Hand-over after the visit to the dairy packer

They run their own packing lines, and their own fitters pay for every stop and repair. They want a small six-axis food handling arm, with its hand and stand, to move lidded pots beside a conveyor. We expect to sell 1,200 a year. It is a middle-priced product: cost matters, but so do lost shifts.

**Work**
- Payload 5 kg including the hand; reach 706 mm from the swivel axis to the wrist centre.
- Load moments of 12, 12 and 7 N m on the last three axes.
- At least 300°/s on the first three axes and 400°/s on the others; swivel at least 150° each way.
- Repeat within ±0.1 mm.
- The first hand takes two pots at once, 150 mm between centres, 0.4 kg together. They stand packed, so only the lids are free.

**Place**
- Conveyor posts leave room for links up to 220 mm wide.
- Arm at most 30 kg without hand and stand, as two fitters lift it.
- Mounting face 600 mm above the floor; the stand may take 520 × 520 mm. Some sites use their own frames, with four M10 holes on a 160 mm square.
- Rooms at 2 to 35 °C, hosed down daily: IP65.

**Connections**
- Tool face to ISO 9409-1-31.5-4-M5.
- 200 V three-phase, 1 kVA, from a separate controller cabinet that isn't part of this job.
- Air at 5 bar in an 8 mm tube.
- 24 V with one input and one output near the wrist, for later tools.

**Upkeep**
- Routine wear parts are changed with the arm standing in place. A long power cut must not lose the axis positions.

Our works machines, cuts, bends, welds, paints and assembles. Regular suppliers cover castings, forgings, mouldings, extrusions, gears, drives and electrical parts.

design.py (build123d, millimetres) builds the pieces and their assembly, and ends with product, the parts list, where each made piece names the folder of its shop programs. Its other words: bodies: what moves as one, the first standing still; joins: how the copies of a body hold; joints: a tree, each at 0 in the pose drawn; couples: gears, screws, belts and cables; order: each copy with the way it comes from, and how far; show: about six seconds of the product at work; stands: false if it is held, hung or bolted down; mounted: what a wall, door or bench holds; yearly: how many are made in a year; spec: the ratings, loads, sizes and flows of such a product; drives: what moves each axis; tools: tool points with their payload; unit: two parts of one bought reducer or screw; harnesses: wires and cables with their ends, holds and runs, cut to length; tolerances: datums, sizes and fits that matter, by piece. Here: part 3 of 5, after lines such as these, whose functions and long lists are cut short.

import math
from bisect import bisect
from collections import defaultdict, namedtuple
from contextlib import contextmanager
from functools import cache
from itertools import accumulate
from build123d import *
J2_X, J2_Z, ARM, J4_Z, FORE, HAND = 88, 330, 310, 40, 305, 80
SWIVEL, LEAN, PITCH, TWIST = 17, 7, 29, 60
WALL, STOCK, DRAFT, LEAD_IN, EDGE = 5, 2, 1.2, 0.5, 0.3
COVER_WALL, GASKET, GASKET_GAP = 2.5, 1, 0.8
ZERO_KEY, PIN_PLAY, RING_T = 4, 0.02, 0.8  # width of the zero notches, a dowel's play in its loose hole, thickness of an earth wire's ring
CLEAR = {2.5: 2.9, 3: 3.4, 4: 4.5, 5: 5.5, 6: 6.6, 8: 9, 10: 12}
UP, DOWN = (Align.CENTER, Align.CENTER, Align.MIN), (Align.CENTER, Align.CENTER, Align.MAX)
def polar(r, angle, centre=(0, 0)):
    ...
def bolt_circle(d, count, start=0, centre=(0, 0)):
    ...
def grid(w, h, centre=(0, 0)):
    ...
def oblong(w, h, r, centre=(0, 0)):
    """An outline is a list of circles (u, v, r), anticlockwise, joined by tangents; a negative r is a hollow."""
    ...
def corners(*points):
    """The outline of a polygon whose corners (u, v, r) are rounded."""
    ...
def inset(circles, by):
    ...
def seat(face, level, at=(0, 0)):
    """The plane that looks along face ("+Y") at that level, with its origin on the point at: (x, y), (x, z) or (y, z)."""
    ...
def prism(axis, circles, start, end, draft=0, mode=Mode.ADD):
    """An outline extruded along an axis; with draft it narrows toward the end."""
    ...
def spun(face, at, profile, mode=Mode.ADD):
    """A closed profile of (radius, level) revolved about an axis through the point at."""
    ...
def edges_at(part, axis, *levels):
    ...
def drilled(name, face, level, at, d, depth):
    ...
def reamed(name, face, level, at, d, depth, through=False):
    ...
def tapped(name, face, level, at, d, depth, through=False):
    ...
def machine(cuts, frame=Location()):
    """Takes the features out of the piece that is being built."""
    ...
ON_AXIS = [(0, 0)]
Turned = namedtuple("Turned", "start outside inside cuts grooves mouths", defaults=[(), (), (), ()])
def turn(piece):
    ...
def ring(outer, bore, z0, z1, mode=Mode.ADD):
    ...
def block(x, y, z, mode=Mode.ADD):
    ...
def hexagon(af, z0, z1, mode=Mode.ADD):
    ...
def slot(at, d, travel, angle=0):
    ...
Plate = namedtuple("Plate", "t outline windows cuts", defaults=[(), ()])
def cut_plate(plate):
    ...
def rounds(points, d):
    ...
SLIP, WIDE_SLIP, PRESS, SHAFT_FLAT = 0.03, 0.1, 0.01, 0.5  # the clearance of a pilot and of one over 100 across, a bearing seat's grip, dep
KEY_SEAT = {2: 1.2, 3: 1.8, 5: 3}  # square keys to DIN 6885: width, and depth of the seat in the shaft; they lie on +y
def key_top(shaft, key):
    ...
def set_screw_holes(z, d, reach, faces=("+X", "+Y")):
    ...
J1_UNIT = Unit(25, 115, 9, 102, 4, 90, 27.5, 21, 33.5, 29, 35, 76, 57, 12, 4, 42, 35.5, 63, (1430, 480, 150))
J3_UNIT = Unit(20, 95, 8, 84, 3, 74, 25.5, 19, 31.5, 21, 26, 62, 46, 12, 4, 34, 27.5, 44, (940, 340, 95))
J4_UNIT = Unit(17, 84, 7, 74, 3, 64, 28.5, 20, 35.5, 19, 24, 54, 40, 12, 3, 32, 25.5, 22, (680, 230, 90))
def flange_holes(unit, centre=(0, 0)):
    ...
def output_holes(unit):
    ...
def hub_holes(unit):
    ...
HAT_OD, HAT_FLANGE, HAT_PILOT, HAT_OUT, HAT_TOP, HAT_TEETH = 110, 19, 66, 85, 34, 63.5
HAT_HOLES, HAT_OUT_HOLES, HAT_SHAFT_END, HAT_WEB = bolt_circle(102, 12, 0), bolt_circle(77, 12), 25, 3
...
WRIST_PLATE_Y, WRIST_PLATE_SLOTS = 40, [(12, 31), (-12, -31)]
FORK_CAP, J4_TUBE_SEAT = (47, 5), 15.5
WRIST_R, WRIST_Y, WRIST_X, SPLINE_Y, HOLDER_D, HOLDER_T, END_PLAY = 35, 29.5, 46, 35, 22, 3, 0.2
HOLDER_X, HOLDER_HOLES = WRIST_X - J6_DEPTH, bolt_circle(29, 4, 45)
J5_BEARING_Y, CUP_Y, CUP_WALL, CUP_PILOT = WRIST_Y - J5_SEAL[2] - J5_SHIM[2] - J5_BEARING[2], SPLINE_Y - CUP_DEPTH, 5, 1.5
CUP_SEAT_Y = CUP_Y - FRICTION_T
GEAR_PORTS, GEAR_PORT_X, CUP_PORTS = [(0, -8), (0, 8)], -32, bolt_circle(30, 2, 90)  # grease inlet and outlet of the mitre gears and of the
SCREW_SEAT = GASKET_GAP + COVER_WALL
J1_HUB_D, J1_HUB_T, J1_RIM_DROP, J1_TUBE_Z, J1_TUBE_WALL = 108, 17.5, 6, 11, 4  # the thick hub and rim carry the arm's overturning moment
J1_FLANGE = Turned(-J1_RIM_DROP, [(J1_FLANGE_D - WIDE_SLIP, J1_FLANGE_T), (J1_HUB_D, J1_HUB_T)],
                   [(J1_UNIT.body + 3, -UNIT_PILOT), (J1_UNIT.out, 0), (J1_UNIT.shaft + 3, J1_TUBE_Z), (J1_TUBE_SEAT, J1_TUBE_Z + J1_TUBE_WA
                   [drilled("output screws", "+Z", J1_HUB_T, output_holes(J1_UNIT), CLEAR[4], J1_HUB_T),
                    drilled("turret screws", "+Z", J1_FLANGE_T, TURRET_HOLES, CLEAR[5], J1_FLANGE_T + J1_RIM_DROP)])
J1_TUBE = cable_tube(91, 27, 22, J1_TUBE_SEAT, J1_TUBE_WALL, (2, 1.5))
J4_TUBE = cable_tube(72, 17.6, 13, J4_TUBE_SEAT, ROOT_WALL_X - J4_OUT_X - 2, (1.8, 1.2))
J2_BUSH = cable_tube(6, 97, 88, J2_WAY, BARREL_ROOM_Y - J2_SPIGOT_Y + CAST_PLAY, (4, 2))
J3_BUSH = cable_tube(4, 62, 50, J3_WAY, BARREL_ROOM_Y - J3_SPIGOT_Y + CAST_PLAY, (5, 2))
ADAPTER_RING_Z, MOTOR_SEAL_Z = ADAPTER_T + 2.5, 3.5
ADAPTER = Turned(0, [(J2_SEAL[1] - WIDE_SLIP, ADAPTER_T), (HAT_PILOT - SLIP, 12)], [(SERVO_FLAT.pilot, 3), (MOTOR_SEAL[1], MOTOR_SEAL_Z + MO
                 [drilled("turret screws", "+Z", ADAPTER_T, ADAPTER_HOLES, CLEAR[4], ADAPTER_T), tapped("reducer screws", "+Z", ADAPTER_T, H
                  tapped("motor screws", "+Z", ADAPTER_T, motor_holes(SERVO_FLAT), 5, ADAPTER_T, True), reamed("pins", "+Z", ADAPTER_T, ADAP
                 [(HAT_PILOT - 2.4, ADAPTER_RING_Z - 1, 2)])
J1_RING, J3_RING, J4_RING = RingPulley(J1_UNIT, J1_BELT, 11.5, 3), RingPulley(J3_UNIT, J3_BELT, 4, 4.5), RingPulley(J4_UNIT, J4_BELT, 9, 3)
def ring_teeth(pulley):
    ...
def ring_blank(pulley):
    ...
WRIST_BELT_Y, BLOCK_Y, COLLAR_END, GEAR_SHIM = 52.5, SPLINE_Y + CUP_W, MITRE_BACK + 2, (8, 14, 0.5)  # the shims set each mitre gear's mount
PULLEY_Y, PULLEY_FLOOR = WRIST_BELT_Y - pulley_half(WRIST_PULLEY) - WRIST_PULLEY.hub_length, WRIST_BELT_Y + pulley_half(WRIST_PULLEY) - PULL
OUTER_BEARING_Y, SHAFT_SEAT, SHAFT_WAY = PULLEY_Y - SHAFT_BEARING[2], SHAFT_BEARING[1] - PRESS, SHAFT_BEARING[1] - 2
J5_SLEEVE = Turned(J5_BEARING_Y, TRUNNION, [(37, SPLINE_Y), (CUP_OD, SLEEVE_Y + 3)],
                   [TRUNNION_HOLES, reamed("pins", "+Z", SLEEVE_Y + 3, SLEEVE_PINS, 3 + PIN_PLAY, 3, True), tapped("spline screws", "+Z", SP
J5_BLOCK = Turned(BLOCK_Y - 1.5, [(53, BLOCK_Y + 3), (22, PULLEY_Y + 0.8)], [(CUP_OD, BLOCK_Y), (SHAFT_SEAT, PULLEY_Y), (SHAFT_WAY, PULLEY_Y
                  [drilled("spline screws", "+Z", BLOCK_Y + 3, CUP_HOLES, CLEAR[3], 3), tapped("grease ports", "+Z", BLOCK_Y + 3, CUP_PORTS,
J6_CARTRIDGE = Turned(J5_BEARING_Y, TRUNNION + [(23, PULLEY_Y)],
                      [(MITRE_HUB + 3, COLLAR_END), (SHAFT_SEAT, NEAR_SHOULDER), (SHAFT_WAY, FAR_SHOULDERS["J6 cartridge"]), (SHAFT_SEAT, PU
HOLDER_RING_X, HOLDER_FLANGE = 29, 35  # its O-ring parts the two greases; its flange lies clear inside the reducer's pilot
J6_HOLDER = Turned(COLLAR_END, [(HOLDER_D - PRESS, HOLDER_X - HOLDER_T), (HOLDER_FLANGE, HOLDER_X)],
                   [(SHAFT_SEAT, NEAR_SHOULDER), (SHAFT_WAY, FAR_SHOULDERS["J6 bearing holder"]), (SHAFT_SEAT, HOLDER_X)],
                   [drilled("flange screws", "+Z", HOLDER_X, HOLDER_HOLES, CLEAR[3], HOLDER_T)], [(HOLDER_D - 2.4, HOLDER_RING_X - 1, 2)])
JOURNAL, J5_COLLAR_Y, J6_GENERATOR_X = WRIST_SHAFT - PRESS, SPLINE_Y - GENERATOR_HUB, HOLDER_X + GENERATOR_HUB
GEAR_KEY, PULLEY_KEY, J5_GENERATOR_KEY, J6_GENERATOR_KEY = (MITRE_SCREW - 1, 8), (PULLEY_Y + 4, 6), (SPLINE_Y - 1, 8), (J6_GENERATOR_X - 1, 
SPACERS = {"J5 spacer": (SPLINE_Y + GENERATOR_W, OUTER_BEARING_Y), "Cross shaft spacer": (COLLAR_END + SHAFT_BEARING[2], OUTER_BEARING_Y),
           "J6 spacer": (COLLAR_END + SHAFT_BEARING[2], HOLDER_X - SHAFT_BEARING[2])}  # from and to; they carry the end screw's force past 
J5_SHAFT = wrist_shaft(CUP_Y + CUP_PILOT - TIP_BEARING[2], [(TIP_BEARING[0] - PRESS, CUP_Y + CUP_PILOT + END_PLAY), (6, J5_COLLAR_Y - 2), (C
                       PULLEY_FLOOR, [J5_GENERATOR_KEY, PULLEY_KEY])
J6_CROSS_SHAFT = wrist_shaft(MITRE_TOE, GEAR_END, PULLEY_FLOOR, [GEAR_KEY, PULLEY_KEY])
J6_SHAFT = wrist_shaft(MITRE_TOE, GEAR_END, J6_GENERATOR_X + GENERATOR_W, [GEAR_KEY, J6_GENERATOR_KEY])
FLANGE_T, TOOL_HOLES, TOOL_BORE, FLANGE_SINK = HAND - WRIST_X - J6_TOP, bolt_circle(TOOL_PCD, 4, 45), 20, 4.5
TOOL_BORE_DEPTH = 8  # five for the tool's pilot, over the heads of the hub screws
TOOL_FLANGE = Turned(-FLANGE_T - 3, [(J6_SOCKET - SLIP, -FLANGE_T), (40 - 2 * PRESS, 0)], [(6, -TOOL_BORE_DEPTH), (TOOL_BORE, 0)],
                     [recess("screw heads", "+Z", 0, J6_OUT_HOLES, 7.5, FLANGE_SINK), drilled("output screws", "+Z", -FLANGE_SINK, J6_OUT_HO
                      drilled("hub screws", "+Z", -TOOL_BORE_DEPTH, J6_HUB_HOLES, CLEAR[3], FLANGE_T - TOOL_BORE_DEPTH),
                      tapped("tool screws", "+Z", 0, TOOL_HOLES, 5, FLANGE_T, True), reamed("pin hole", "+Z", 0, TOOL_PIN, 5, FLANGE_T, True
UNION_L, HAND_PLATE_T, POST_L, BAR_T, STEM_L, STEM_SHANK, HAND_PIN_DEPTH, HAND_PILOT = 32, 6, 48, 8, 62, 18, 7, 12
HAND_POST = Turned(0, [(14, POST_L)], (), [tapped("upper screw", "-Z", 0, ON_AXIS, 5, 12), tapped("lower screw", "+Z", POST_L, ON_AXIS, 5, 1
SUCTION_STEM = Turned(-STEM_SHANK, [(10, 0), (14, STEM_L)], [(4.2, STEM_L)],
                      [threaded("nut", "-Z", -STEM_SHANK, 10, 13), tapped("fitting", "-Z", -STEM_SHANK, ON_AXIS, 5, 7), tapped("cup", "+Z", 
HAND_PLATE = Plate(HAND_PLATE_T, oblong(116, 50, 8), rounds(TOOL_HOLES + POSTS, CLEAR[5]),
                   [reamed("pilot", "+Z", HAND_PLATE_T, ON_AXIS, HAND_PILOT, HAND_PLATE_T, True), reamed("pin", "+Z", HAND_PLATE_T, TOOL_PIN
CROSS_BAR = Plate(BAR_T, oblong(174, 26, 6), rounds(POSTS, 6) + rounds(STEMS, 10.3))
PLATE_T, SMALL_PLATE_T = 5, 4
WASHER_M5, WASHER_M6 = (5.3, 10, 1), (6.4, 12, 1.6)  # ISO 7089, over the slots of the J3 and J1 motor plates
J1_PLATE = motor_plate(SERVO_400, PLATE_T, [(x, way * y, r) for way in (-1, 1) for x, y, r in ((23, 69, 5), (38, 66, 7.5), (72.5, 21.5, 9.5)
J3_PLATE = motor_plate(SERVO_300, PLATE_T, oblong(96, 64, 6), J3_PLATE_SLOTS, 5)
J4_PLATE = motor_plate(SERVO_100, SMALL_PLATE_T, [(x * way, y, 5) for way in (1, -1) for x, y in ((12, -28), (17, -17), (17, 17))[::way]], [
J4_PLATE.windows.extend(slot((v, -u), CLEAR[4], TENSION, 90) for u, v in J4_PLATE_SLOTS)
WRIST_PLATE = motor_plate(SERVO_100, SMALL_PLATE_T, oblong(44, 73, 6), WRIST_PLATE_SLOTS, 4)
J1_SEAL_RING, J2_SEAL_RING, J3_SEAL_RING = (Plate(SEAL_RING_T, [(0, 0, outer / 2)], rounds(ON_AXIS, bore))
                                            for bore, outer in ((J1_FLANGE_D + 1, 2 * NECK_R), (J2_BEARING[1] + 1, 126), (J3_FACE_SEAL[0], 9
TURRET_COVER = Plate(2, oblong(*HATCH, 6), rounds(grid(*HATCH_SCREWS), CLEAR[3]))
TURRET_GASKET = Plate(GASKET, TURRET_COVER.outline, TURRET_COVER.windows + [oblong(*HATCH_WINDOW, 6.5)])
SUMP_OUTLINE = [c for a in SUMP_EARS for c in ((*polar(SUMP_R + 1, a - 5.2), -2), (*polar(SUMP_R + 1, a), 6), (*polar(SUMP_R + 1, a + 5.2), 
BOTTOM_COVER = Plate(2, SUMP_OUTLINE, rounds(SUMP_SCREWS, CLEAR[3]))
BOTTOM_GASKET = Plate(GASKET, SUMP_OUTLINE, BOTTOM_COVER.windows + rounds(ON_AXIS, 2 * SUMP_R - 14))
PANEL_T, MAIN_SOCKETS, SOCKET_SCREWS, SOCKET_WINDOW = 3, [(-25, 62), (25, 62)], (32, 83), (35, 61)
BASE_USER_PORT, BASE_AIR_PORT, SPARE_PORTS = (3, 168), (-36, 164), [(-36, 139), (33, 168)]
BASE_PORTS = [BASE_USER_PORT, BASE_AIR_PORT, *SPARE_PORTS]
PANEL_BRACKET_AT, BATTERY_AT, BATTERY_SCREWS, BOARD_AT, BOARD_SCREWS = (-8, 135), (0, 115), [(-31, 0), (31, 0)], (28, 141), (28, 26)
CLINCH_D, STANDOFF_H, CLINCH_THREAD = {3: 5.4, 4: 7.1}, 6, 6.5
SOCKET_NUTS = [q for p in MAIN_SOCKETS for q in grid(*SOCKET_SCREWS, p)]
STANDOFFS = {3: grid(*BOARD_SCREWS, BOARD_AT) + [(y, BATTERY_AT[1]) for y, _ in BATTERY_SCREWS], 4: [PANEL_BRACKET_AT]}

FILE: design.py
PANEL = Plate(PANEL_T, corners((-62, 6, 5), (62, 6, 5), (60, 188, 5), (-60, 188, 5)),
              rounds(PANEL_SCREWS, CLEAR[4]) + rounds(SOCKET_NUTS + STANDOFFS[3], CLINCH_D[3]) + rounds(STANDOFFS[4], CLINCH_D[4]) + [oblong(*SOCKET_WINDOW, 3, p) for p in MAIN_SOCKETS],
              [tapped("ports", "+Z", PANEL_T, BASE_PORTS, PORT_THREAD, PANEL_T, True)])
PANEL_GASKET = Plate(GASKET, PANEL.outline, rounds(PANEL_SCREWS, CLEAR[4]) + [PANEL_WINDOW])
BOARD = Plate(1.6, oblong(36, 34, 2), rounds(grid(*BOARD_SCREWS), 3.2))

STAND, STAND_H, STAND_TOP_T, STAND_FOOT_T, LEG, LEG_WALL, PANEL_SINK = 380, 600, 15, 8, 50, 2, 12
LEG_PITCH, LEG_L = STAND - LEG - 8, STAND_H - STAND_TOP_T - STAND_FOOT_T

# The window lets the base's bottom cover, the J1 motor and the harness pass.
STAND_TOP = Plate(STAND_TOP_T, oblong(STAND, STAND, 6), [inset(SUMP_OUTLINE, -1)],
                                                            [tapped("robot bolts", "+Z", STAND_TOP_T, FOOT_HOLES, 10, STAND_TOP_T, True),
                                                             reamed("locating pins", "+Z", STAND_TOP_T, FOOT_PINS, FOOT_PIN, STAND_TOP_T, True)])
STAND_FOOT = Plate(STAND_FOOT_T, oblong(STAND + 80, STAND + 80, 20), [oblong(260, 260, 20)] + rounds(grid(STAND + 36, STAND + 36), 14))
STAND_PANEL = Plate(1.5, oblong(LEG_PITCH - LEG, LEG_L, 1))
# The fourth side is a door, screwed to two strips that are welded to the legs.
STRIP_W, STRIP_T, DOOR_ROWS = 20, 6, [130 * k for k in range(-2, 3)]
DOOR_STRIPS = [(way * (LEG_PITCH - LEG - STRIP_W) / 2, 0) for way in (1, -1)]
DOOR_SCREWS = [(p[0], y) for p in DOOR_STRIPS for y in DOOR_ROWS]
STAND_STRIP = Plate(STRIP_T, oblong(STRIP_W, LEG_L, 1), (), [tapped("door screws", "+Z", STRIP_T, [(0, y) for y in DOOR_ROWS], 4, STRIP_T, True)])
STAND_DOOR = Plate(STAND_PANEL.t, oblong(LEG_PITCH - LEG - 2, LEG_L - 2, 1), rounds(DOOR_SCREWS, CLEAR[4]))

# A bracket's foot lies on z = 0 with its screw at the origin; the outer face of its tongue stands at x = reach.
Bracket = namedtuple("Bracket", "t width heel reach height screw holes", defaults=[ON_AXIS])
SMALL_BRACKET, PANEL_BRACKET = Bracket(2, 10, 4, 9.5, 22, 3), Bracket(3, 20, 6, 15, 60, 4)
J1_BUNDLE = 14  # it hangs in a wide U from the J1 bracket at the wall, and twists along the axis from the floor of the base to the turret's bracket
TURRET_BRACKET = Bracket(2.5, 14, 6, (J1_UNIT.out_pcd - J1_BUNDLE) / 2, 32, 4)
J1_BRACKET = Bracket(3, 22, 6, 16, 110, 4, bolt_circle(J1_TIE_PITCH, 2, 90))
NOTCH, NOTCH_DEPTH, NOTCH_DROP, TIE_WRAP = 5, 2, 5.5, 1.5  # for a cable tie, and the tape that pads loose wires under it


def notches(bracket):
    return [(way * bracket.width / 2, bracket.height - NOTCH_DROP) for way in (-1, 1)]


def bent(bracket):
    t, half = bracket.t, bracket.width / 2
    with BuildPart() as angle:
        with BuildSketch(Plane.XZ) as section:
            Polygon((-bracket.heel, 0), (bracket.reach, 0), (bracket.reach, bracket.height), (bracket.reach - t, bracket.height), (bracket.reach - t, t), (-bracket.heel, t), align=None)
            for corner, r in (((bracket.reach, 0), 2 * t), ((bracket.reach - t, t), t)):
                fillet(section.vertices().sort_by_distance(corner)[0], r)
        extrude(amount=half, both=True)
        for y, z in notches(bracket):
            block((0, bracket.reach), (y - NOTCH_DEPTH, y + NOTCH_DEPTH), (z - NOTCH / 2, z + NOTCH / 2), Mode.SUBTRACT)
        machine([drilled("foot", "+Z", t, bracket.holes, CLEAR[bracket.screw], t)])
    return angle.part


def turned(piece):
    with BuildPart() as part:
        turn(piece)
        for radius, z in zip(piece.mouths, (piece.start, piece.outside[-1][1])):
            fillet(min(edges_at(part, "Z", z), key=lambda edge: edge.radius), radius)
    return part.part


def plate(piece):
    with BuildPart() as part:
        cut_plate(piece)
    return part.part


def ring_pulley(pulley):
    with BuildPart() as wheel:
        turn(ring_blank(pulley))
        cut_teeth(pulley.belt, *ring_teeth(pulley))
    return wheel.part


@cache
def make_turret_gasket():
    return plate(TURRET_GASKET)


@cache
def make_bottom_gasket():
    return plate(BOTTOM_GASKET)


@cache
def make_connector_gasket():
    return plate(PANEL_GASKET)


@cache
def make_j1_output_flange():
    return turned(J1_FLANGE)


@cache
def make_j2_motor_adapter():
    return turned(ADAPTER)


@cache
def make_j1_reducer_pulley():
    return ring_pulley(J1_RING)


@cache
def make_j3_reducer_pulley():
    return ring_pulley(J3_RING)


@cache
def make_j4_reducer_pulley():
    return ring_pulley(J4_RING)


@cache
def make_j5_bearing_block():
    return turned(J5_BLOCK)


@cache
def make_j6_cartridge():
    return turned(J6_CARTRIDGE)


@cache
def make_j6_bearing_holder():
    return turned(J6_HOLDER)


@cache
def make_hand_plate():
    return plate(HAND_PLATE)


@cache
def make_cross_bar():
    return plate(CROSS_BAR)


@cache
def make_hand_post():
    return turned(HAND_POST)


@cache
def make_suction_stem():
    return turned(SUCTION_STEM)


@cache
def make_j1_cable_tube():
    return turned(J1_TUBE)


@cache
def make_j2_cable_bush():
    return turned(J2_BUSH)


@cache
def make_j3_cable_bush():
    return turned(J3_BUSH)


@cache
def make_j4_cable_tube():
    return turned(J4_TUBE)


@cache
def make_j5_input_shaft():
    return turned(J5_SHAFT)


@cache
def make_j6_cross_shaft():
    return turned(J6_CROSS_SHAFT)


@cache
def make_j6_input_shaft():
    return turned(J6_SHAFT)


def make_spacer(name):
    start, end = SPACERS[name]
    return make_washer(WRIST_SHAFT + SLIP, COLLAR_D, end - start)


@cache
def make_j1_motor_plate():
    return plate(J1_PLATE)


@cache
def make_j3_motor_plate():
    return plate(J3_PLATE)


@cache
def make_j4_motor_plate():
    return plate(J4_PLATE)


@cache
def make_wrist_motor_plate():
    return plate(WRIST_PLATE)


@cache
def make_connector_plate():
    return plate(PANEL)


@cache
def make_j5_sleeve():
    return turned(J5_SLEEVE)


@cache
def make_tool_flange():
    return turned(TOOL_FLANGE)


@cache
def make_turret_cover():
    return plate(TURRET_COVER)


@cache
def make_bottom_cover():
    return plate(BOTTOM_COVER)


@cache
def make_small_cable_bracket():
    return bent(SMALL_BRACKET)


@cache
def make_turret_cable_bracket():
    return bent(TURRET_BRACKET)


@cache
def make_base_cable_bracket():
    return bent(PANEL_BRACKET)


@cache
def make_j1_cable_bracket():
    return bent(J1_BRACKET)


@cache
def make_j1_seal_ring():
    return plate(J1_SEAL_RING)


@cache
def make_j2_seal_ring():
    return plate(J2_SEAL_RING)


@cache
def make_j3_seal_ring():
    return plate(J3_SEAL_RING)


@cache
def make_pedestal_top():
    return plate(STAND_TOP)


@cache
def make_pedestal_foot():
    return plate(STAND_FOOT)


@cache
def make_pedestal_panel():
    return plate(STAND_PANEL)


@cache
def make_pedestal_strip():
    return plate(STAND_STRIP)


@cache
def make_pedestal_door():
    return plate(STAND_DOOR)


@cache
def make_battery_board():
    return plate(BOARD)


@cache
def make_pedestal_leg():
    with BuildPart() as leg:
        prism("Z", oblong(LEG, LEG, 2 * LEG_WALL), 0, LEG_L)
        prism("Z", inset(oblong(LEG, LEG, 2 * LEG_WALL), LEG_WALL), 0, LEG_L, mode=Mode.SUBTRACT)
    return leg.part


# ================================================================ bought fittings
SOCKET_FLANGE, SOCKET_H, HOOD_H, GLAND_H, USER_SOCKET_H, USER_PLUG_H, USER_CAP_H, AIR_INLET_H, PORT_L = 5, 27, 88, 112, 10, 62, 15, 20, 10
BRANCH_L, BRANCH_PITCH, PORT_NUT = 16, 9, (15, 5)
OUTLET_RISE, TUBE_GRIP, EJECTOR_H, CUP_H, TIE_MOUNT_H = 10, 14, 26, 23, 7
PushIn = namedtuple("PushIn", "tube body hexagon reach height")  # a push-in fitting takes one size of tube
AIR_LINES, SUPPLY_TUBE = {"Small air outlet": PushIn(6, 12.8, 14, 21, 14), "Large air outlet": PushIn(8, 15, 17, 23.5, 15)}, 8
UNION_INLETS, UNION_INLET_R, UNION_INLET_Z, UNION_OUTLET_R, UNION_OUTLET_Z, UNION_SCREW_Z = (-55, 55), 46, 10, 36, 23, -18


@cache
def make_main_socket():
    """Bulkhead housing, size 10 B, with its locking lever."""
    with BuildPart() as housing:
        prism("Z", oblong(43, 93, 4), 0, SOCKET_FLANGE)
        prism("Z", oblong(43, 73, 5), 0, SOCKET_H)
        for way in (1, -1):
            prism("X", [(-20, 16, 5), (20, 16, 5), (0, 23, 3)], way * 21, way * 23.5)
        prism("Z", oblong(*SOCKET_WINDOW, 3), 0, SOCKET_H, mode=Mode.SUBTRACT)
        machine([drilled("flange", "+Z", SOCKET_FLANGE, grid(*SOCKET_SCREWS), CLEAR[4], SOCKET_FLANGE)])
    return housing.part


@cache
def make_socket_insert():
    with BuildPart() as insert:
        prism("Z", oblong(*SOCKET_WINDOW, 3), SOCKET_FLANGE, SOCKET_H)
        with Locations((0, 0, SOCKET_H)), GridLocations(4.5, 7, 6, 7):
            Hole(1.2, 8)
    return insert.part


@cache
def make_main_plug():
    with BuildPart() as hood:
        prism("Z", oblong(43, 73, 5), SOCKET_H, HOOD_H, 2)
        fillet(edges_at(hood, "Z", HOOD_H), 2.5)
        for y in (-20, 20):
            prism("X", [(y, SOCKET_H + 9, 3)], -24, 24)  # pegs for the lever
        hexagon(27, HOOD_H, HOOD_H + 6)
        ring(24, 0, HOOD_H, GLAND_H)
        hexagon(27, GLAND_H - 12, GLAND_H - 3)
    return hood.part


@cache
def make_user_socket():
    with BuildPart() as socket:
        turn(Turned(-PORT_L, [(PORT_THREAD, 0), (14, USER_SOCKET_H)]))
        hexagon(16, 0, 3.5)
    return socket.part


@cache
def make_user_plug():
    with BuildPart() as plug:
        turn(Turned(USER_SOCKET_H, [(19, 20), (16, 23), (18, 52), (13, USER_PLUG_H)]))
    return plug.part


@cache
def make_user_cap():
    with BuildPart() as cap:
        turn(Turned(USER_SOCKET_H, [(16, USER_CAP_H)]))  # flat, to pass the waist of the lower arm
    return cap.part


@cache
def make_air_inlet():
    with BuildPart() as union:
        turn(Turned(-PORT_L, [(PORT_THREAD, 0), (15, AIR_INLET_H)]))
        hexagon(18, 0, 12)
        Hole(2)
        ring(SUPPLY_TUBE, 0, AIR_INLET_H - TUBE_GRIP, AIR_INLET_H, Mode.SUBTRACT)
    return union.part


@cache
def make_port_plug():
    with BuildPart() as plug:
        turn(Turned(-PORT_L, [(PORT_THREAD, 0), (15, AIR_INLET_H - 4)]))
        hexagon(18, 0, 12)
    return plug.part


@cache
def make_air_branch():
    with BuildPart() as branch:
        ring(4, 0, -12, 0)
        prism("Z", slot((0, 0), 9, BRANCH_PITCH), 0, BRANCH_L)
        ring(2.5, 0, -12, 5, Mode.SUBTRACT)
        prism("X", [(0, 5, 1.5)], -BRANCH_PITCH / 2, BRANCH_PITCH / 2, mode=Mode.SUBTRACT)
        machine([drilled("outlets", "+Z", BRANCH_L, bolt_circle(BRANCH_PITCH, 2), 4, BRANCH_L - 3)])
    return branch.part


def outlet_mouth(size):
    return Pos(0, 0, size.height) * Rot(0, 90 - OUTLET_RISE, 0) * Pos(0, 0, size.reach)


@cache
def make_air_outlet(size):
    knee = size.body / 2 + EDGE
    with BuildPart() as union:
        ring(2 * knee, 0, 0, size.height + knee)
        fillet(edges_at(union, "Z", size.height + knee), knee - 1)
        ring(PORT_THREAD, 0, -PORT_L, 0)
        hexagon(size.hexagon, 0, 6)
        with Locations(outlet_mouth(size)):
            Cylinder(size.body / 2, size.reach, align=DOWN)
            Hole(size.tube / 2, TUBE_GRIP)
            Hole(1.8, size.reach)
        ring(4, 0, -PORT_L, size.height + 2.5, Mode.SUBTRACT)
        hexagon(4, size.height + knee - 3, size.height + knee + 1, Mode.SUBTRACT)  # a key tightens its hollow bolt from above
    return union.part


@cache
def make_vacuum_ejector():
    with BuildPart() as ejector:
        turn(Turned(-4, [(5, 0), (9.6, EJECTOR_H - 2), (8, EJECTOR_H)], (), [drilled("exhaust", "+X", 5, [(0, 9)], 2, 10)]))
        hexagon(10, 0, 4)
        Hole(1.25)
    return ejector.part


@cache
def make_rotary_union_rotor():
    """Its pilot, pin hole and screw holes are those of the tool flange; a second pilot and pin hole locate the hand."""
    with BuildPart() as rotor:
        prism("X", [(0, UNION_OUTLET_Z, 4.5)], -UNION_OUTLET_R, UNION_OUTLET_R)
        turn(Turned(-4, [(TOOL_BORE - SLIP, 0), (48, UNION_L), (HAND_PILOT - SLIP, UNION_L + 4)], (),
                    [drilled("tool screws", "-Z", 0, TOOL_HOLES, CLEAR[5], UNION_L), *(reamed("pin hole", face, level, TOOL_PIN, 5, HAND_PIN_DEPTH) for face, level in (("-Z", 0), ("+Z", UNION_L)))]))
    return rotor.part


@cache
def make_rotary_union_ring():
    """Its collar slips over the J6 reducer and is held there by a set screw."""
    with BuildPart() as collar:
        turn(Turned(-22, [(61, UNION_INLET_Z + 8)], [(J6_OD + 0.05, 1), (48.06, UNION_INLET_Z + 8)]))
        for angle, size in zip(UNION_INLETS, AIR_LINES.values()):
            add(Rot(0, 0, angle) * prism("X", [(0, UNION_INLET_Z, size.body / 2)], 28, UNION_INLET_R, mode=Mode.PRIVATE))
            machine([drilled("inlet", "+X", UNION_INLET_R, [(0, UNION_INLET_Z)], size.tube, TUBE_GRIP)], Rot(0, 0, angle))
        prism("X", [(0, UNION_SCREW_Z, 3.5)], J6_OD / 2 + 1, J6_OD / 2 + 6)
        set_screw_holes(UNION_SCREW_Z, 4, J6_OD / 2 + 6, ["+X"])
    return collar.part


@cache
def make_cup_nipple():
    with BuildPart() as nipple:
        turn(Turned(-4, [(5, 0), (6, 8)]))
        hexagon(8, 0, 4)
        Hole(1.25)
    return nipple.part


@cache
def make_suction_cup():
    outside = [(4.5, 4), (4.5, 8), (9.2, 12), (9.2, 13), (6.5, 17), (10, CUP_H)]
    with BuildPart() as cup:
        spun("+Z", (0, 0), outside + [(r - 1.5, z) for r, z in outside[::-1]])
    return cup.part


@cache
def make_battery():
    with BuildPart() as pack:
        cut_plate(Plate(2, oblong(70, 16, 3), rounds(BATTERY_SCREWS, CLEAR[3])))
        prism("X", [(0, 9, 7.5)], -26, 26)
    return pack.part


@cache
def make_standoff(d):
    with BuildPart() as post:
        turn(Turned(-PANEL_T, [(CLINCH_D[d], STANDOFF_H)], (), [drilled("thread", "+Z", STANDOFF_H, ON_AXIS, d, CLINCH_THREAD)]))
    return post.part


@cache
def make_blind_nut():
    with BuildPart() as nut:
        turn(Turned(-PANEL_T, [(CLINCH_D[3], 0), (6.5, 5.5)], (), [drilled("thread", "-Z", -PANEL_T, ON_AXIS, 4, CLINCH_THREAD)]))
    return nut.part


@cache
def make_tie_mount():
    with BuildPart() as mount:
        cut_plate(Plate(TIE_MOUNT_H, oblong(12, 16, 2), rounds(ON_AXIS, CLEAR[4]), [drilled("head", "+Z", TIE_MOUNT_H, ON_AXIS, 7.5, TIE_MOUNT_H - 2.5)]))
        block((-6, 6), (4.5, 7), (3, 5), Mode.SUBTRACT)
    return mount.part


@cache
def make_fork_cap():
    with BuildPart() as cap:
        turn(Turned(-FORK_CAP[1], [(FORK_CAP[0], 0)]))
        ring(FORK_CAP[0] - 4, 0, -FORK_CAP[1], -1.5, Mode.SUBTRACT)
    return cap.part


# ================================================================ where the links stand
FLOOR = Rot(0, 0, SWIVEL)
TURRET_AT = Pos(0, 0, STAND_H)
BASE_AT = TURRET_AT * FLOOR
ARM_AT = TURRET_AT * Pos(J2_X, 0, J2_Z) * Rot(0, LEAN, 0)
ELBOW_AT = ARM_AT * Pos(0, 0, ARM) * Rot(0, PITCH - LEAN, 0)
FORE_AT = ELBOW_AT * Pos(0, 0, J4_Z)
WRIST_AT = FORE_AT * Pos(FORE, 0, 0) * Rot(0, 90 - PITCH, 0)


def on(frame, face="+Z", level=0, at=(0, 0), spin=0):
    return frame * seat(face, level, at).location * Rot(0, 0, spin)


def point(frame, x=0, y=0, z=0):
    return [round(v, 3) for v in (frame * Pos(x, y, z)).position]


def toward(frame, x=0, y=0, z=0):
    return [round(v, 6) for v in ((frame * Pos(x, y, z)).position - frame.position).normalized()]


TOOL_AT = on(WRIST_AT, "+X", HAND, spin=90 + TWIST)

# ================================================================ the copies, in the order in which they go together
# Every screw is set with medium thread locker, which also seals it; machined joints without a gasket take flange sealant.
# The belts are endless. The reducers' pulleys have no flange on their free side, so a belt slides on with its motor, which has 2 mm of slack and 2 mm of take-up.
places, bodies, joins, benches, motors, spindles = defaultdict(list), defaultdict(list), [], [[]], {}, {}


def put(name, body_name, frame, face="+Z", level=0, at=ON_AXIS, way=1, travel=60, spin=0, together=False, **step):
    """Copies of a piece whose +z looks along face. They come from that side (way 1) or from the other (-1)."""
    copies = []
    for p in at:
        places[name].append(on(frame, face, level, p[:2], spin))
        copies.append(f"{name}-{len(places[name])}")
    bodies[body_name] += copies
    if together:
        benches[-1][-1]["put"] += copies
    else:
        benches[-1].append({"put": copies[:], **(step or {"from": toward(places[name][-1], z=way), "travel": travel})})
    return copies[0]


def screws(d, length, body_name, frame, face, level, at=ON_AXIS, **how):
    return put(f"Screw M{d}x{length}", body_name, frame, face, level, at, **{"travel": length + 20, **how})


@contextmanager
def bench(name, way, travel):
    benches.append([])
    yield
    steps = benches.pop()
    benches[-1] += [{"group": name, "steps": steps}, {"put": ["@" + name], "from": way, "travel": travel}]


def set_screws(d, body_name, frame, z, on_shaft, on_key):
    """Two at 90 degrees; on_shaft and on_key are the radii at which their tips bear."""
    for face, tip, length in (("+X", on_shaft, 2 * d - 2), ("+Y", on_key, 2 * d - 3)):
        put(f"Set screw M{d}x{length}", body_name, frame, face, tip + length, [(0, z)], travel=25)


def parallel_key(key, body_name, shaft, frame):
    z, length = key
    joins.append([put(f"Parallel key {WRIST_KEY}x{length}", body_name, frame, "+Y", WRIST_SHAFT / 2 - KEY_SEAT[WRIST_KEY], [(0, z)], travel=3, spin=90), shaft, "press"])


def end_screw(body_name, frame, level):
    put("End washer", body_name, frame, level=level, travel=30)
    put("End screw", body_name, frame, level=level + END_WASHER[2], travel=30)


def dowels(d, length, body_name, holder, frame, face, level, at):
    joins.extend([put(f"Dowel {d}x{length}", body_name, frame, face, level, [p]), holder, "press"] for p in at)


def bearing(name, outer, inner, frame, face, level, at=ON_AXIS, way=1, seated="press", on_shaft="press"):
    """outer and inner: the body and the copy that carry each ring."""
    for ring_name, (body_name, mate), together, join in (("outer", outer, False, seated), ("inner", inner, True, on_shaft)):
        joins.append([put(f"{name} {ring_name} ring", body_name, frame, face, level, at, way, together=together), mate, join])


def motor(axis, kind, body_name, frame, screw_length):
    motors[axis], spindles[f"{axis} rotor"] = (kind, frame), (body_name, frame)
    put(f"{axis} motor stator", body_name, frame, way=-1)
    put(f"{axis} brake", body_name, frame, together=True)
    put(f"{axis} encoder", body_name, frame, together=True)
    return lambda: screws(kind.screw, screw_length, body_name, frame, "-Z", -kind.flange, motor_holes(kind), travel=kind.encoder + 20)


def belt_motor(axis, kind, pulley_name, pulley, belt, body_name, drive, drop, spin):
    """The motor, turned by spin, and its pulley; drive is the belt's frame, drop the distance from the belt to the motor's face."""
    rotor = on(drive, at=(belt.span, 0), spin=(90 + (belt.span / BELT_PITCH - 0.5) * 360 / belt.teeth) % (360 / belt.teeth))
    fasten = motor(axis, kind, body_name, on(drive, "+Z", -drop, (belt.span, 0), spin), 12 if kind.screw == 5 else 8)
    put(f"{axis} motor rotor", f"{axis} rotor", rotor, level=-drop, together=True)
    fasten()
    put(pulley_name, f"{axis} rotor", rotor)
    set_screws(pulley.screw, f"{axis} rotor", rotor, pulley_screw_z(pulley), pulley.bore / 2 - SHAFT_FLAT, key_top(pulley.bore, pulley.key))


def belt_level(pulley):
    """From a hollow unit's seat to the middle of its belt."""
    return pulley.unit.low - sum(ring_teeth(pulley)) / 2


def hollow_unit(axis, pulley, fixed, moving, housing, output, belt_way, screw_length):
    shaft = on(housing, spin=belt_way + 180 / pulley.belt.teeth)
    spindles[f"{axis} input"] = fixed, shaft
    with bench(f"{axis} reducer", toward(housing, z=1), 90):
        put(f"{axis} reducer housing", fixed, housing)
        put(f"{axis} reducer output", moving, output, together=True)
        put(f"{axis} reducer input", f"{axis} input", shaft, together=True)
        put(f"{axis} reducer pulley", f"{axis} input", shaft, level=-pulley.unit.low, way=-1)
        screws(3, screw_length, f"{axis} input", shaft, "-Z", -pulley.unit.low - pulley.web, hub_holes(pulley.unit))


# ---------------------------------------------------------------- J1
J1_DRIVE, J1_OUT = on(BASE_AT, level=DECK_Z - belt_level(J1_RING)), on(TURRET_AT, level=DECK_Z + J1_UNIT.top)
J1_TIE_SCREW = 5
TURRET_TIE = on(J1_OUT, "+Z", J1_HUB_T, output_holes(J1_UNIT)[J1_TIE_SCREW], 180 + 360 * J1_TIE_SCREW / J1_UNIT.out_count)
put("Base", "base", BASE_AT)
hollow_unit("J1", J1_RING, "base", "turret", on(BASE_AT, level=DECK_Z), on(TURRET_AT, level=DECK_Z), 0, 16)
screws(4, 16, "base", BASE_AT, "+Z", DECK_Z + J1_UNIT.flange, flange_holes(J1_UNIT))
joins.append([put("J1 face seal", "base", BASE_AT, level=DECK_Z - SEAL_GROOVE), "Base-1", "press"])
put("Stop bolt", "base", BASE_AT, "+Z", DECK_Z, [J1_STOP])
with bench("J1 output flange", [0, 0, 1], 100):
    put("J1 output flange", "turret", J1_OUT)
    joins.append([put("J1 cable tube", "turret", J1_OUT, level=J1_TUBE_Z, way=-1), "J1 output flange-1", "snap"])
put("Turret cable bracket", "turret", TURRET_TIE)
screws(4, 25, "turret", J1_OUT, "+Z", J1_HUB_T, [p for k, p in enumerate(output_holes(J1_UNIT)) if k != J1_TIE_SCREW])
screws(4, 25, "turret", TURRET_TIE, "+Z", TURRET_BRACKET.t)
with bench("turret casting", [0, 0, 1], 100):
    put("Turret", "turret", TURRET_AT)
    joins.append([put("J1 seal ring", "turret", TURRET_AT, "-Z", SKIRT_Z), "Turret-1", "glue"])
    joins.append([put("J2 cable bush", "turret", TURRET_AT, "+Y", J2_SPIGOT_Y, [J2], -1), "Turret-1", "snap"])
screws(5, 20, "turret", J1_OUT, "-Z", -J1_RIM_DROP, TURRET_HOLES, travel=240)
with bench("J1 motor", [0, 0, -1], 180):
    put("J1 motor plate", "base", BASE_AT, level=J1_PLATE_Z - PLATE_T)
    belt_motor("J1", SERVO_400, "J1 motor pulley", J1_PULLEY, J1_BELT, "base", J1_DRIVE, DECK_Z - belt_level(J1_RING) - J1_PLATE_Z + PLATE_T, 180)
put("J1 belt", "base", J1_DRIVE, in_place="wound")
put("Washer M6", "base", BASE_AT, "-Z", J1_PLATE_Z - PLATE_T, J1_PLATE_SCREWS, travel=160)
screws(6, 16, "base", BASE_AT, "-Z", J1_PLATE_Z - PLATE_T - WASHER_M6[2], J1_PLATE_SCREWS, travel=160)

# ---------------------------------------------------------------- J2
J2_DRIVE = on(TURRET_AT, "+Y", ADAPTER_Y, J2)
J2_MOTOR = on(J2_DRIVE, spin=90)
dowels(5, 12, "turret", "Turret-1", J2_DRIVE, "+Z", -6, ADAPTER_PINS)
with bench("J2 drive", [0, 1, 0], 140):
    put("J2 motor adapter", "turret", J2_DRIVE)
    joins.append([put("Motor shaft seal", "turret", J2_DRIVE, level=MOTOR_SEAL_Z, way=-1), "J2 motor adapter-1", "press"])
    put("J2 O-ring", "turret", J2_DRIVE, level=ADAPTER_RING_Z)
    fasten_motor = motor("J2", SERVO_FLAT, "turret", J2_MOTOR, 14)
    put("J2 motor rotor", "J2 rotor", J2_DRIVE, together=True)
    fasten_motor()
    put("J2 wave generator", "J2 rotor", J2_DRIVE, level=ADAPTER_T)
    screws(5, 12, "J2 rotor", J2_DRIVE, "+Z", ADAPTER_T + HAT_SHAFT_END + HAT_WEB)
    put("J2 reducer housing", "turret", J2_DRIVE, level=ADAPTER_T)
    put("J2 reducer output", "lower arm", ARM_AT, "+Y", ADAPTER_Y + ADAPTER_T, together=True)
    screws(4, 25, "turret", J2_DRIVE, "+Z", ADAPTER_T + HAT_FLANGE, HAT_HOLES)
screws(4, 16, "turret", J2_DRIVE, "+Z", ADAPTER_T, ADAPTER_HOLES, travel=50)
joins.append([put("J2 lip seal", "turret", TURRET_AT, "-Y", BARREL_Y, [J2], -1), "Turret-1", "press"])

# ---------------------------------------------------------------- lower arm and J3
J3_DRIVE = on(ARM_AT, "+Y", J3_SEAT_Y + belt_level(J3_RING), J3, -J3_BELT_WAY)
with bench("lower arm", [0, 1, 0], 160):
    put("Lower arm", "lower arm", ARM_AT)
    put("Stop bolt", "lower arm", ARM_AT, "-Y", CHEEK_Y, J2_STOPS)
    put("Stop bolt", "lower arm", ARM_AT, "-Y", CHEEK_Y + J3_STOP_SINK, [J3_STOP])
    put("Stop bolt", "lower arm", ARM_AT, "+X", J3_BUFFER_X, [J3_BUFFER])
    screws(5, 6, "lower arm", ARM_AT, "-Y", CHEEK_Y + LOCK_SINK, [LOCK_LUG])
    dowels(5, 12, "lower arm", "Lower arm-1", ARM_AT, "-Y", 6 - CHEEK_Y, WAIST_DOWELS)
    joins.append([put("J2 wear sleeve", "lower arm", ARM_AT, "+Y", J2_COLLAR_Y, way=-1), "Lower arm-1", "press"])
    hollow_unit("J3", J3_RING, "lower arm", "elbow", on(ARM_AT, "-Y", J3_SEAT_Y, J3), on(ELBOW_AT, "-Y", J3_SEAT_Y), J3_BELT_WAY, 8)
    screws(3, 14, "lower arm", ARM_AT, "-Y", J3_SEAT_Y - J3_UNIT.flange, flange_holes(J3_UNIT, J3))
    put("J3 wear sleeve", "lower arm", ARM_AT, "-Y", J3_SEAT_Y + J3_LAND, [J3])  # set with sealant, it keeps the reducer's steel dry
    joins += [["J3 wear sleeve-1", mate, "press"] for mate in ("J3 reducer housing-1", "Lower arm-1")]
screws(4, 16, "lower arm", ARM_AT, "+Y", RIM_Y, HAT_OUT_HOLES)
screws(6, 8, "lower arm", ARM_AT, "+Y", RIM_Y, J2_GREASE_PORTS)  # both plugs come out for greasing
with bench("elbow housing", [0, -1, 0], 120):
    put("Elbow housing", "elbow", ELBOW_AT)
    joins.append([put("J3 lip seal", "elbow", ELBOW_AT, "-Y", BARREL_Y - 2, way=-1), "Elbow housing-1", "press"])
screws(4, 14, "elbow", ELBOW_AT, "-Y", J3_OUT_Y - J3_WALL, output_holes(J3_UNIT), travel=120)
with bench("J3 motor", [0, 1, 0], 140):
    put("J3 motor plate", "lower arm", ARM_AT, "+Y", FLOOR_Y, [J3_MOTOR], spin=-J3_BELT_WAY)
    belt_motor("J3", SERVO_300, "J3 motor pulley", J3_PULLEY, J3_BELT, "lower arm", J3_DRIVE, J3_SEAT_Y + belt_level(J3_RING) - FLOOR_Y, 180)
put("J3 belt", "lower arm", J3_DRIVE, in_place="wound")
put("Washer M5", "lower arm", ARM_AT, "+Y", FLOOR_Y + PLATE_T, J3_PLATE_SCREWS, travel=30)
screws(5, 14, "lower arm", ARM_AT, "+Y", FLOOR_Y + PLATE_T + WASHER_M5[2], J3_PLATE_SCREWS)
joins.append([put("J2 face seal", "turret", TURRET_AT, "-Y", SEAL_GROOVE - BARREL_Y, [J2]), "Turret-1", "press"])
joins.append([put("J3 face seal", "elbow", ELBOW_AT, "-Y", SEAL_GROOVE - BARREL_Y), "Elbow housing-1", "press"])
with bench("cable-side support", [0, -1, 0], 60):  # the retaining compound on the spigots sets after it is screwed on, so its bearings line up with the reducers
    put("Arm support", "lower arm", ARM_AT)
    joins += [[put(name, "lower arm", ARM_AT, "+Y", -CHEEK_Y, [p]), "Arm support-1", "glue"] for name, p in (("J2 seal ring", (0, 0)), ("J3 seal ring", J3))]
    bearing("J2 support bearing", ("lower arm", "Arm support-1"), ("turret", "Turret-1"), ARM_AT, "+Y", J2_SPIGOT_Y, on_shaft="glue")
    bearing("J3 support bearing", ("lower arm", "Arm support-1"), ("elbow", "Elbow housing-1"), ARM_AT, "+Y", J3_SPIGOT_Y, [J3], on_shaft="glue")
    put("Tie mount", "lower arm", ARM_AT, "-Y", -FLOOR_Y - 1, TIE_MOUNTS)
    screws(4, 8, "lower arm", ARM_AT, "-Y", -FLOOR_Y - 3.5, TIE_MOUNTS)
screws(6, 16, "lower arm", ARM_AT, "-Y", -FLOOR_Y - 1, WAIST_BOLTS)
joins.append([put("J3 cable bush", "elbow", ELBOW_AT, "+Y", J3_SPIGOT_Y, way=-1), "Elbow housing-1", "snap"])

# ---------------------------------------------------------------- J4
J4_DRIVE = on(ELBOW_AT, "+X", J4_SEAT_X - belt_level(J4_RING), J4, J4_BELT_WAY)
ELBOW_TIES = [on(ELBOW_AT, "+X", ELBOW_BACK - SMALL_BRACKET.t, ELBOW_BRACKETS[0], 90), on(ELBOW_AT, "-X", ELBOW_BACK, ELBOW_BRACKETS[1], 180)]
hollow_unit("J4", J4_RING, "elbow", "forearm", on(FORE_AT, "+X", J4_SEAT_X), on(FORE_AT, "+X", J4_SEAT_X), J4_BELT_WAY, 14)
screws(3, 12, "elbow", FORE_AT, "+X", J4_SEAT_X + J4_UNIT.flange, flange_holes(J4_UNIT))
joins.append([put("J4 lip seal", "elbow", FORE_AT, "-X", NOSE_X, way=-1), "Elbow housing-1", "press"])
with bench("J4 motor", toward(ELBOW_AT, x=-1), 110):
    put("J4 motor plate", "elbow", ELBOW_AT, "+X", J4_PLATE_X - SMALL_PLATE_T, [J4_MOTOR], spin=J4_BELT_WAY + 90)
    belt_motor("J4", SERVO_100, "J4 motor pulley", J4_PULLEY, J4_BELT, "elbow", J4_DRIVE, J4_SEAT_X - belt_level(J4_RING) - J4_PLATE_X + SMALL_PLATE_T, 90)
put("J4 belt", "elbow", J4_DRIVE, in_place="wound")
screws(4, 12, "elbow", ELBOW_AT, "-X", J4_PLATE_X - SMALL_PLATE_T, J4_PLATE_SCREWS, travel=120)
for tie, way in zip(ELBOW_TIES, (-1, 1)):
    put("Small cable bracket", "elbow", tie, way=way)
screws(3, 8, "elbow", ELBOW_AT, "-X", ELBOW_BACK - SMALL_BRACKET.t, ELBOW_BRACKETS)
put("User socket", "elbow", ELBOW_AT, "+Z", PORT_Z, [USER_PORT])
put("User cap", "elbow", ELBOW_AT, "+Z", PORT_Z, [USER_PORT], together=True)
AIR_OUTLETS = [put(name, "elbow", ELBOW_AT, "+Z", PORT_Z, [p]) for name, p in zip(AIR_LINES, AIR_PORTS)]
with bench("forearm", toward(FORE_AT, x=1), 100):
    put("Forearm", "forearm", FORE_AT)
    joins.append([put("J4 cable tube", "forearm", FORE_AT, "+X", J4_OUT_X + 2, way=-1), "Forearm-1", "snap"])
    joins.append([put("J4 wear sleeve", "forearm", FORE_AT, "+X", J4_COLLAR_X, way=-1, travel=90), "Forearm-1", "press"])
    dowels(3, 8, "forearm", "Forearm-1", FORE_AT, "+Y", FORK_Y, FORK_PINS)
    put("Tie mount", "forearm", FORE_AT, "+Y", FORE_TIE_Y, [FORE_TIE], spin=-90)
    screws(4, 8, "forearm", FORE_AT, "+Y", FORE_TIE_Y + 2.5, [FORE_TIE], travel=60)
screws(3, 16, "forearm", FORE_AT, "+X", ROOT_WALL_X, output_holes(J4_UNIT), travel=280)
joins.append([put("Fork cap", "forearm", FORE_AT, "+X", FORK_X, travel=130), "Forearm-1", "press"])

# ---------------------------------------------------------------- J5 and J6
J5_DRIVE, J6_DRIVE = (on(FORE_AT, face, way * WRIST_BELT_Y, J5, 180) for face, way in (("+Y", 1), ("-Y", -1)))
LEFT_CHEEK, RIGHT_CHEEK, NOSE = on(FORE_AT, "+Y", 0, J5), on(FORE_AT, "-Y", 0, J5), on(WRIST_AT, "+X")
J5_INPUT, J6_CROSS = (on(cheek, spin=180 / J5_BELT.teeth) for cheek in (LEFT_CHEEK, RIGHT_CHEEK))
J6_INPUT = on(NOSE, spin=180 / MITRE_TEETH - 180 / J5_BELT.teeth - (90 - PITCH))  # a gap faces the other gear's tooth
spindles.update({"J5 input": ("forearm", J5_INPUT), "J6 cross shaft": ("wrist", J6_CROSS), "J6 input": ("wrist", J6_INPUT)})
with bench("wrist body", toward(FORE_AT, x=1), 100):
    put("Wrist body", "wrist", WRIST_AT)
    # The pilot centres the cup. Its pins are pressed in with their lands square to the radius, so that they take only torque.
    joins += [[put("Diamond pin", "wrist", WRIST_AT, "+Y", CUP_Y - CUP_WALL, [p]), "Wrist body-1", "press"] for p in CUP_PINS]
    put("Grease plug", "wrist", WRIST_AT, "-X", GEAR_PORT_X, GEAR_PORTS)
    # The inner rings are set on the trunnions in medium-strength retaining compound, with activator; it cures once both flanges are screwed down.
    bearing("J5 bearing", ("wrist", "Wrist body-1"), ("forearm", "J5 sleeve-1"), LEFT_CHEEK, "+Z", J5_BEARING_Y, on_shaft="glue")
    bearing("J5 bearing", ("wrist", "Wrist body-1"), ("forearm", "J6 cartridge-1"), RIGHT_CHEEK, "+Z", J5_BEARING_Y, on_shaft="glue")
    joins += [[put("J5 lip seal", "wrist", cheek, "-Z", WRIST_Y, way=-1), "Wrist body-1", "press"] for cheek in (LEFT_CHEEK, RIGHT_CHEEK)]
    bearing("Tip bearing", ("wrist", "Wrist body-1"), ("J5 input", "J5 input shaft-1"), LEFT_CHEEK, "+Z", J5_SHAFT.start, seated="glue")  # retaining compound


def trunnion(name, cheek):
    copy = put(name, "forearm", cheek)
    joins.append([put("J5 wear sleeve", "forearm", cheek, level=WRIST_Y - J5_SEAL[2], way=-1), copy, "press"])
    put("J5 shim", "forearm", cheek, level=J5_BEARING_Y + J5_BEARING[2], way=-1)
    return copy


def geared_shaft(name, group, holder, frame, spacer):
    """A mitre gear's shaft in the two bearings of holder, which is a body and a copy."""
    start, end = SPACERS[spacer]
    bearing("Shaft bearing", holder, (group, name + "-1"), frame, "+Z", COLLAR_END, way=-1)
    with bench(f"{name} with its gear", toward(frame, z=-1), 60):
        shaft = put(name, group, frame)
        put("Gear shim", group, frame, level=MITRE_BACK, way=-1)
        parallel_key(GEAR_KEY, group, shaft, frame)
        put("Mitre gear", group, frame, way=-1)
        set_screws(3, group, frame, MITRE_SCREW, JOURNAL / 2, key_top(WRIST_SHAFT, WRIST_KEY))
    put(spacer, group, frame, level=start)
    bearing("Shaft bearing", holder, (group, shaft), frame, "+Z", end)


def wrist_pulley(group, shaft, frame):
    parallel_key(PULLEY_KEY, group, shaft, frame)
    put("Wrist pulley", group, frame, level=WRIST_BELT_Y)
    end_screw(group, frame, PULLEY_FLOOR)


with bench("J5 sleeve", [0, 1, 0], 60):
    trunnion("J5 sleeve", LEFT_CHEEK)
screws(3, 8, "forearm", LEFT_CHEEK, "+Z", SLEEVE_Y + 3, SLEEVE_HOLES)
put("J5 friction shim", "wrist", WRIST_AT, "+Y", CUP_SEAT_Y)
put("J5 flexspline", "wrist", WRIST_AT, "+Y", SPLINE_Y)
screws(4, 8, "wrist", WRIST_AT, "+Y", CUP_Y + CUP_BOSS, CUP_BOSS_HOLES, travel=45)
put("J5 circular spline", "forearm", LEFT_CHEEK, level=SPLINE_Y)
with bench("J5 input", [0, 1, 0], 60):
    put("J5 input shaft", "J5 input", J5_INPUT)
    parallel_key(J5_GENERATOR_KEY, "J5 input", "J5 input shaft-1", J5_INPUT)
    put("J5 wave generator", "J5 input", J5_INPUT, level=SPLINE_Y)
    put("J5 spacer", "J5 input", J5_INPUT, level=SPACERS["J5 spacer"][0])
    with bench("J5 bearing block", [0, 1, 0], 40):
        put("J5 bearing block", "forearm", LEFT_CHEEK)
        put("Grease plug", "forearm", LEFT_CHEEK, "+Z", BLOCK_Y + GREASE_PLUG[1], CUP_PORTS)
        bearing("Shaft bearing", ("forearm", "J5 bearing block-1"), ("J5 input", "J5 input shaft-1"), LEFT_CHEEK, "+Z", OUTER_BEARING_Y, way=-1)
    wrist_pulley("J5 input", "J5 input shaft-1", J5_INPUT)
screws(3, 14, "forearm", LEFT_CHEEK, "+Z", BLOCK_Y + 3, CUP_HOLES)
with bench("J6 cross shaft", [0, -1, 0], 70):
    geared_shaft("J6 cross shaft", "J6 cross shaft", ("forearm", trunnion("J6 cartridge", RIGHT_CHEEK)), J6_CROSS, "Cross shaft spacer")
    wrist_pulley("J6 cross shaft", "J6 cross shaft-1", J6_CROSS)
screws(3, 8, "forearm", RIGHT_CHEEK, "+Z", SLEEVE_Y + 3, SLEEVE_HOLES)
with bench("J6 input", toward(NOSE, z=1), 70):
    put("J6 bearing holder", "wrist", NOSE)
    put("Holder O-ring", "wrist", NOSE, level=HOLDER_RING_X, way=-1)
    geared_shaft("J6 input shaft", "J6 input", ("wrist", "J6 bearing holder-1"), J6_INPUT, "J6 spacer")
    parallel_key(J6_GENERATOR_KEY, "J6 input", "J6 input shaft-1", J6_INPUT)
screws(3, 8, "wrist", NOSE, "+Z", HOLDER_X, HOLDER_HOLES)
put("J6 wave generator", "J6 input", J6_INPUT, level=J6_GENERATOR_X)
end_screw("J6 input", J6_INPUT, J6_GENERATOR_X + GENERATOR_W)
with bench("J6 reducer", toward(NOSE, z=1), 60):
    put("J6 reducer housing", "wrist", NOSE, level=WRIST_X)
    put("J6 reducer output", "flange", TOOL_AT, level=WRIST_X - HAND, together=True)
    dowels(5, 8, "flange", "J6 reducer output-1", TOOL_AT, "+Z", -FLANGE_T - J6_PIN_DEPTH, TOOL_PIN)  # the anvil backs the output through its open cup
    put("J6 O-ring", "wrist", NOSE, level=WRIST_X + J6_RING_Z, way=-1)
screws(3, 25, "wrist", NOSE, "+Z", WRIST_X + J6_SEAT, J6_HOLES)
put("Tool flange", "flange", TOOL_AT)
screws(4, 12, "flange", TOOL_AT, "+Z", -FLANGE_SINK, J6_OUT_HOLES)
screws(3, 8, "flange", TOOL_AT, "+Z", -TOOL_BORE_DEPTH, J6_HUB_HOLES)
for axis, kind, belt, drive, spin in (("J5", SERVO_100_SHORT, J5_BELT, J5_DRIVE, 180), ("J6", SERVO_80, J6_BELT, J6_DRIVE, 0)):  # their sockets lie below and face each other
    with bench(f"{axis} motor", toward(drive, z=1), 130):
        put("Wrist motor plate", "forearm", drive, "+Z", WRIST_PLATE_Y - WRIST_BELT_Y, [(belt.span, 0)])
        belt_motor(axis, kind, "Wrist motor pulley", WRIST_MOTOR_PULLEY, belt, "forearm", drive, WRIST_BELT_Y - WRIST_PLATE_Y, spin)
    put(f"{axis} belt", "forearm", drive, in_place="wound")
    screws(4, 10, "forearm", motors[axis][1], "+Z", SMALL_PLATE_T, WRIST_PLATE_SLOTS)

# ---------------------------------------------------------------- the harness goes in, and is plugged to the connector plate before that closes the base
J1_TIE = on(BASE_AT, "+Z", EARTH_Z - J1_BRACKET.t, polar(J1_TIE_R, J1_TIE_WAY), J1_TIE_WAY - 90)
put("J1 cable bracket", "base", J1_TIE, way=-1)
BEFORE_WIRING = screws(4, 10, "base", J1_TIE, "-Z", 0, J1_BRACKET.holes)
PANEL_X = BOX_X - GASKET_GAP - PANEL_T
PANEL_BACK = on(BASE_AT, "+X", PANEL_X + PANEL_T)
ON_STANDOFFS = on(PANEL_BACK, level=STANDOFF_H)
PANEL_TIE = on(ON_STANDOFFS, at=PANEL_BRACKET_AT, spin=180)
BRANCH_AT = on(BASE_AT, "+X", PANEL_X + PORT_L, BASE_AIR_PORT)
SQUEEZE = (GASKET - GASKET_GAP) / 2
put("Connector gasket", "base", PANEL_BACK, level=-SQUEEZE, way=-1)
with bench("connector plate", toward(BASE_AT, x=-1), 90):
    put("Connector plate", "base", BASE_AT, "+X", PANEL_X)
    for name, spots in (("Blind nut", SOCKET_NUTS), *((f"Standoff M{d}", at) for d, at in STANDOFFS.items())):
        put(name, "base", PANEL_BACK, at=spots)
        joins += [[f"{name}-{k + 1}", "Connector plate-1", "crimp"] for k in range(len(spots))]  # clinched: the sheet flows into a groove that is not drawn
    for p in MAIN_SOCKETS:
        put("Main socket", "base", BASE_AT, "-X", PANEL_X, [p])
        put("Socket insert", "base", BASE_AT, "-X", PANEL_X, [p], together=True)
        put("Main plug", "base", BASE_AT, "-X", PANEL_X, [p], together=True)
        screws(4, 10, "base", BASE_AT, "-X", PANEL_X - SOCKET_FLANGE, grid(*SOCKET_SCREWS, p), travel=120)
    put("Air inlet", "base", BASE_AT, "-X", PANEL_X, [BASE_AIR_PORT])
    put("Port plug", "base", BASE_AT, "-X", PANEL_X, SPARE_PORTS)
    put("User socket", "base", BASE_AT, "-X", PANEL_X, [BASE_USER_PORT])
    put("User plug", "base", BASE_AT, "-X", PANEL_X, [BASE_USER_PORT], together=True)
    put("Port nut", "base", PANEL_BACK, at=BASE_PORTS)
    joins.append([put("Air branch", "base", BRANCH_AT), "Air inlet-1", "press"])  # the union's collet grips its stem
    put("Base cable bracket", "base", PANEL_TIE)
    screws(4, 8, "base", PANEL_TIE, "+Z", PANEL_BRACKET.t)
    put("Battery", "base", ON_STANDOFFS, at=[BATTERY_AT], travel=80)
    screws(3, 6, "base", on(ON_STANDOFFS, at=BATTERY_AT), "+Z", 2, BATTERY_SCREWS)
    put("Battery board", "base", ON_STANDOFFS, at=[BOARD_AT])
    screws(3, 6, "base", ON_STANDOFFS, "+Z", BOARD.t, grid(*BOARD_SCREWS, BOARD_AT))
screws(4, 10, "base", BASE_AT, "-X", PANEL_X, PANEL_SCREWS)
EARTHS = {  # each link's casting, and the bare machined seat of its earth ring; the wire leaves along x
    "base": ("Base-1", on(BASE_AT, "-Z", EARTH_Z, EARTH_SCREW, 180 - EARTH_WAY)),
    "turret": ("Turret-1", on(TURRET_AT * HUMP_FRAME, "+Z", TURRET_EARTH_Z, TURRET_EARTH)),
    "lower arm": ("Arm support-1", on(ARM_AT, "-Y", -FLOOR_Y - 1, ARM_EARTH, -50)),
    "elbow": ("Elbow housing-1", on(ELBOW_AT, "-X", ELBOW_BACK, ELBOW_EARTH, 110)),
    "forearm": ("Forearm-1", on(FORE_AT, "+Y", WRIST_PLATE_Y, FORE_EARTH, 180)),
}
for link, (_, ring_seat) in EARTHS.items():
    screws(4, 8, link, ring_seat, "+Z", RING_T)

# ---------------------------------------------------------------- covers
put("Bottom gasket", "base", BASE_AT, "-Z", SUMP_Z + SQUEEZE)
put("Bottom cover", "base", BASE_AT, "-Z", SUMP_Z - GASKET_GAP)
screws(3, 8, "base", BASE_AT, "-Z", SUMP_Z - GASKET_GAP - BOTTOM_COVER.t, SUMP_SCREWS)
HATCH_AT = on(TURRET_AT * HUMP_FRAME, "+Z", HATCH_Z - HATCH_SINK, (HATCH_X, 0))
put("Turret gasket", "turret", HATCH_AT, level=-SQUEEZE)
put("Turret cover", "turret", HATCH_AT, level=GASKET_GAP)
screws(3, 8, "turret", HATCH_AT, "+Z", GASKET_GAP + TURRET_COVER.t, grid(*HATCH_SCREWS))
for name, face, way in (("Arm belt cover", "+Y", 1), ("Arm cable cover", "-Y", -1)):
    put("Arm gasket", "lower arm", ARM_AT, "-Y", way * (RIM_Y + GASKET_GAP / 2) + GASKET / 2, way=-way)
    put(name, "lower arm", ARM_AT, path=[[0, 40 * way, 0]])
    screws(4, 10, "lower arm", ARM_AT, face, way * (RIM_Y + SCREW_SEAT), ARM_SCREWS)
    put("Forearm gasket", "forearm", FORE_AT, "-Y", way * (FORE_RIM_Y + GASKET_GAP / 2) + GASKET / 2, way=-way)
    put("Forearm cover", "forearm", FORE_AT * Rot(90 - 90 * way, 0, 0), path=[[0, 60 * way, 0]])
    screws(3, 8, "forearm", FORE_AT, face, way * (FORE_RIM_Y + SCREW_SEAT), FORE_SCREWS)
put("Elbow gasket", "elbow", ELBOW_AT, "+X", ELBOW_BACK - GASKET_GAP - SQUEEZE, way=-1)
put("Elbow cover", "elbow", ELBOW_AT, path=[[70 * v for v in toward(ELBOW_AT, x=-1)]])
screws(4, 10, "elbow", ELBOW_AT, "-X", ELBOW_BACK - SCREW_SEAT, ELBOW_SCREWS, travel=60)
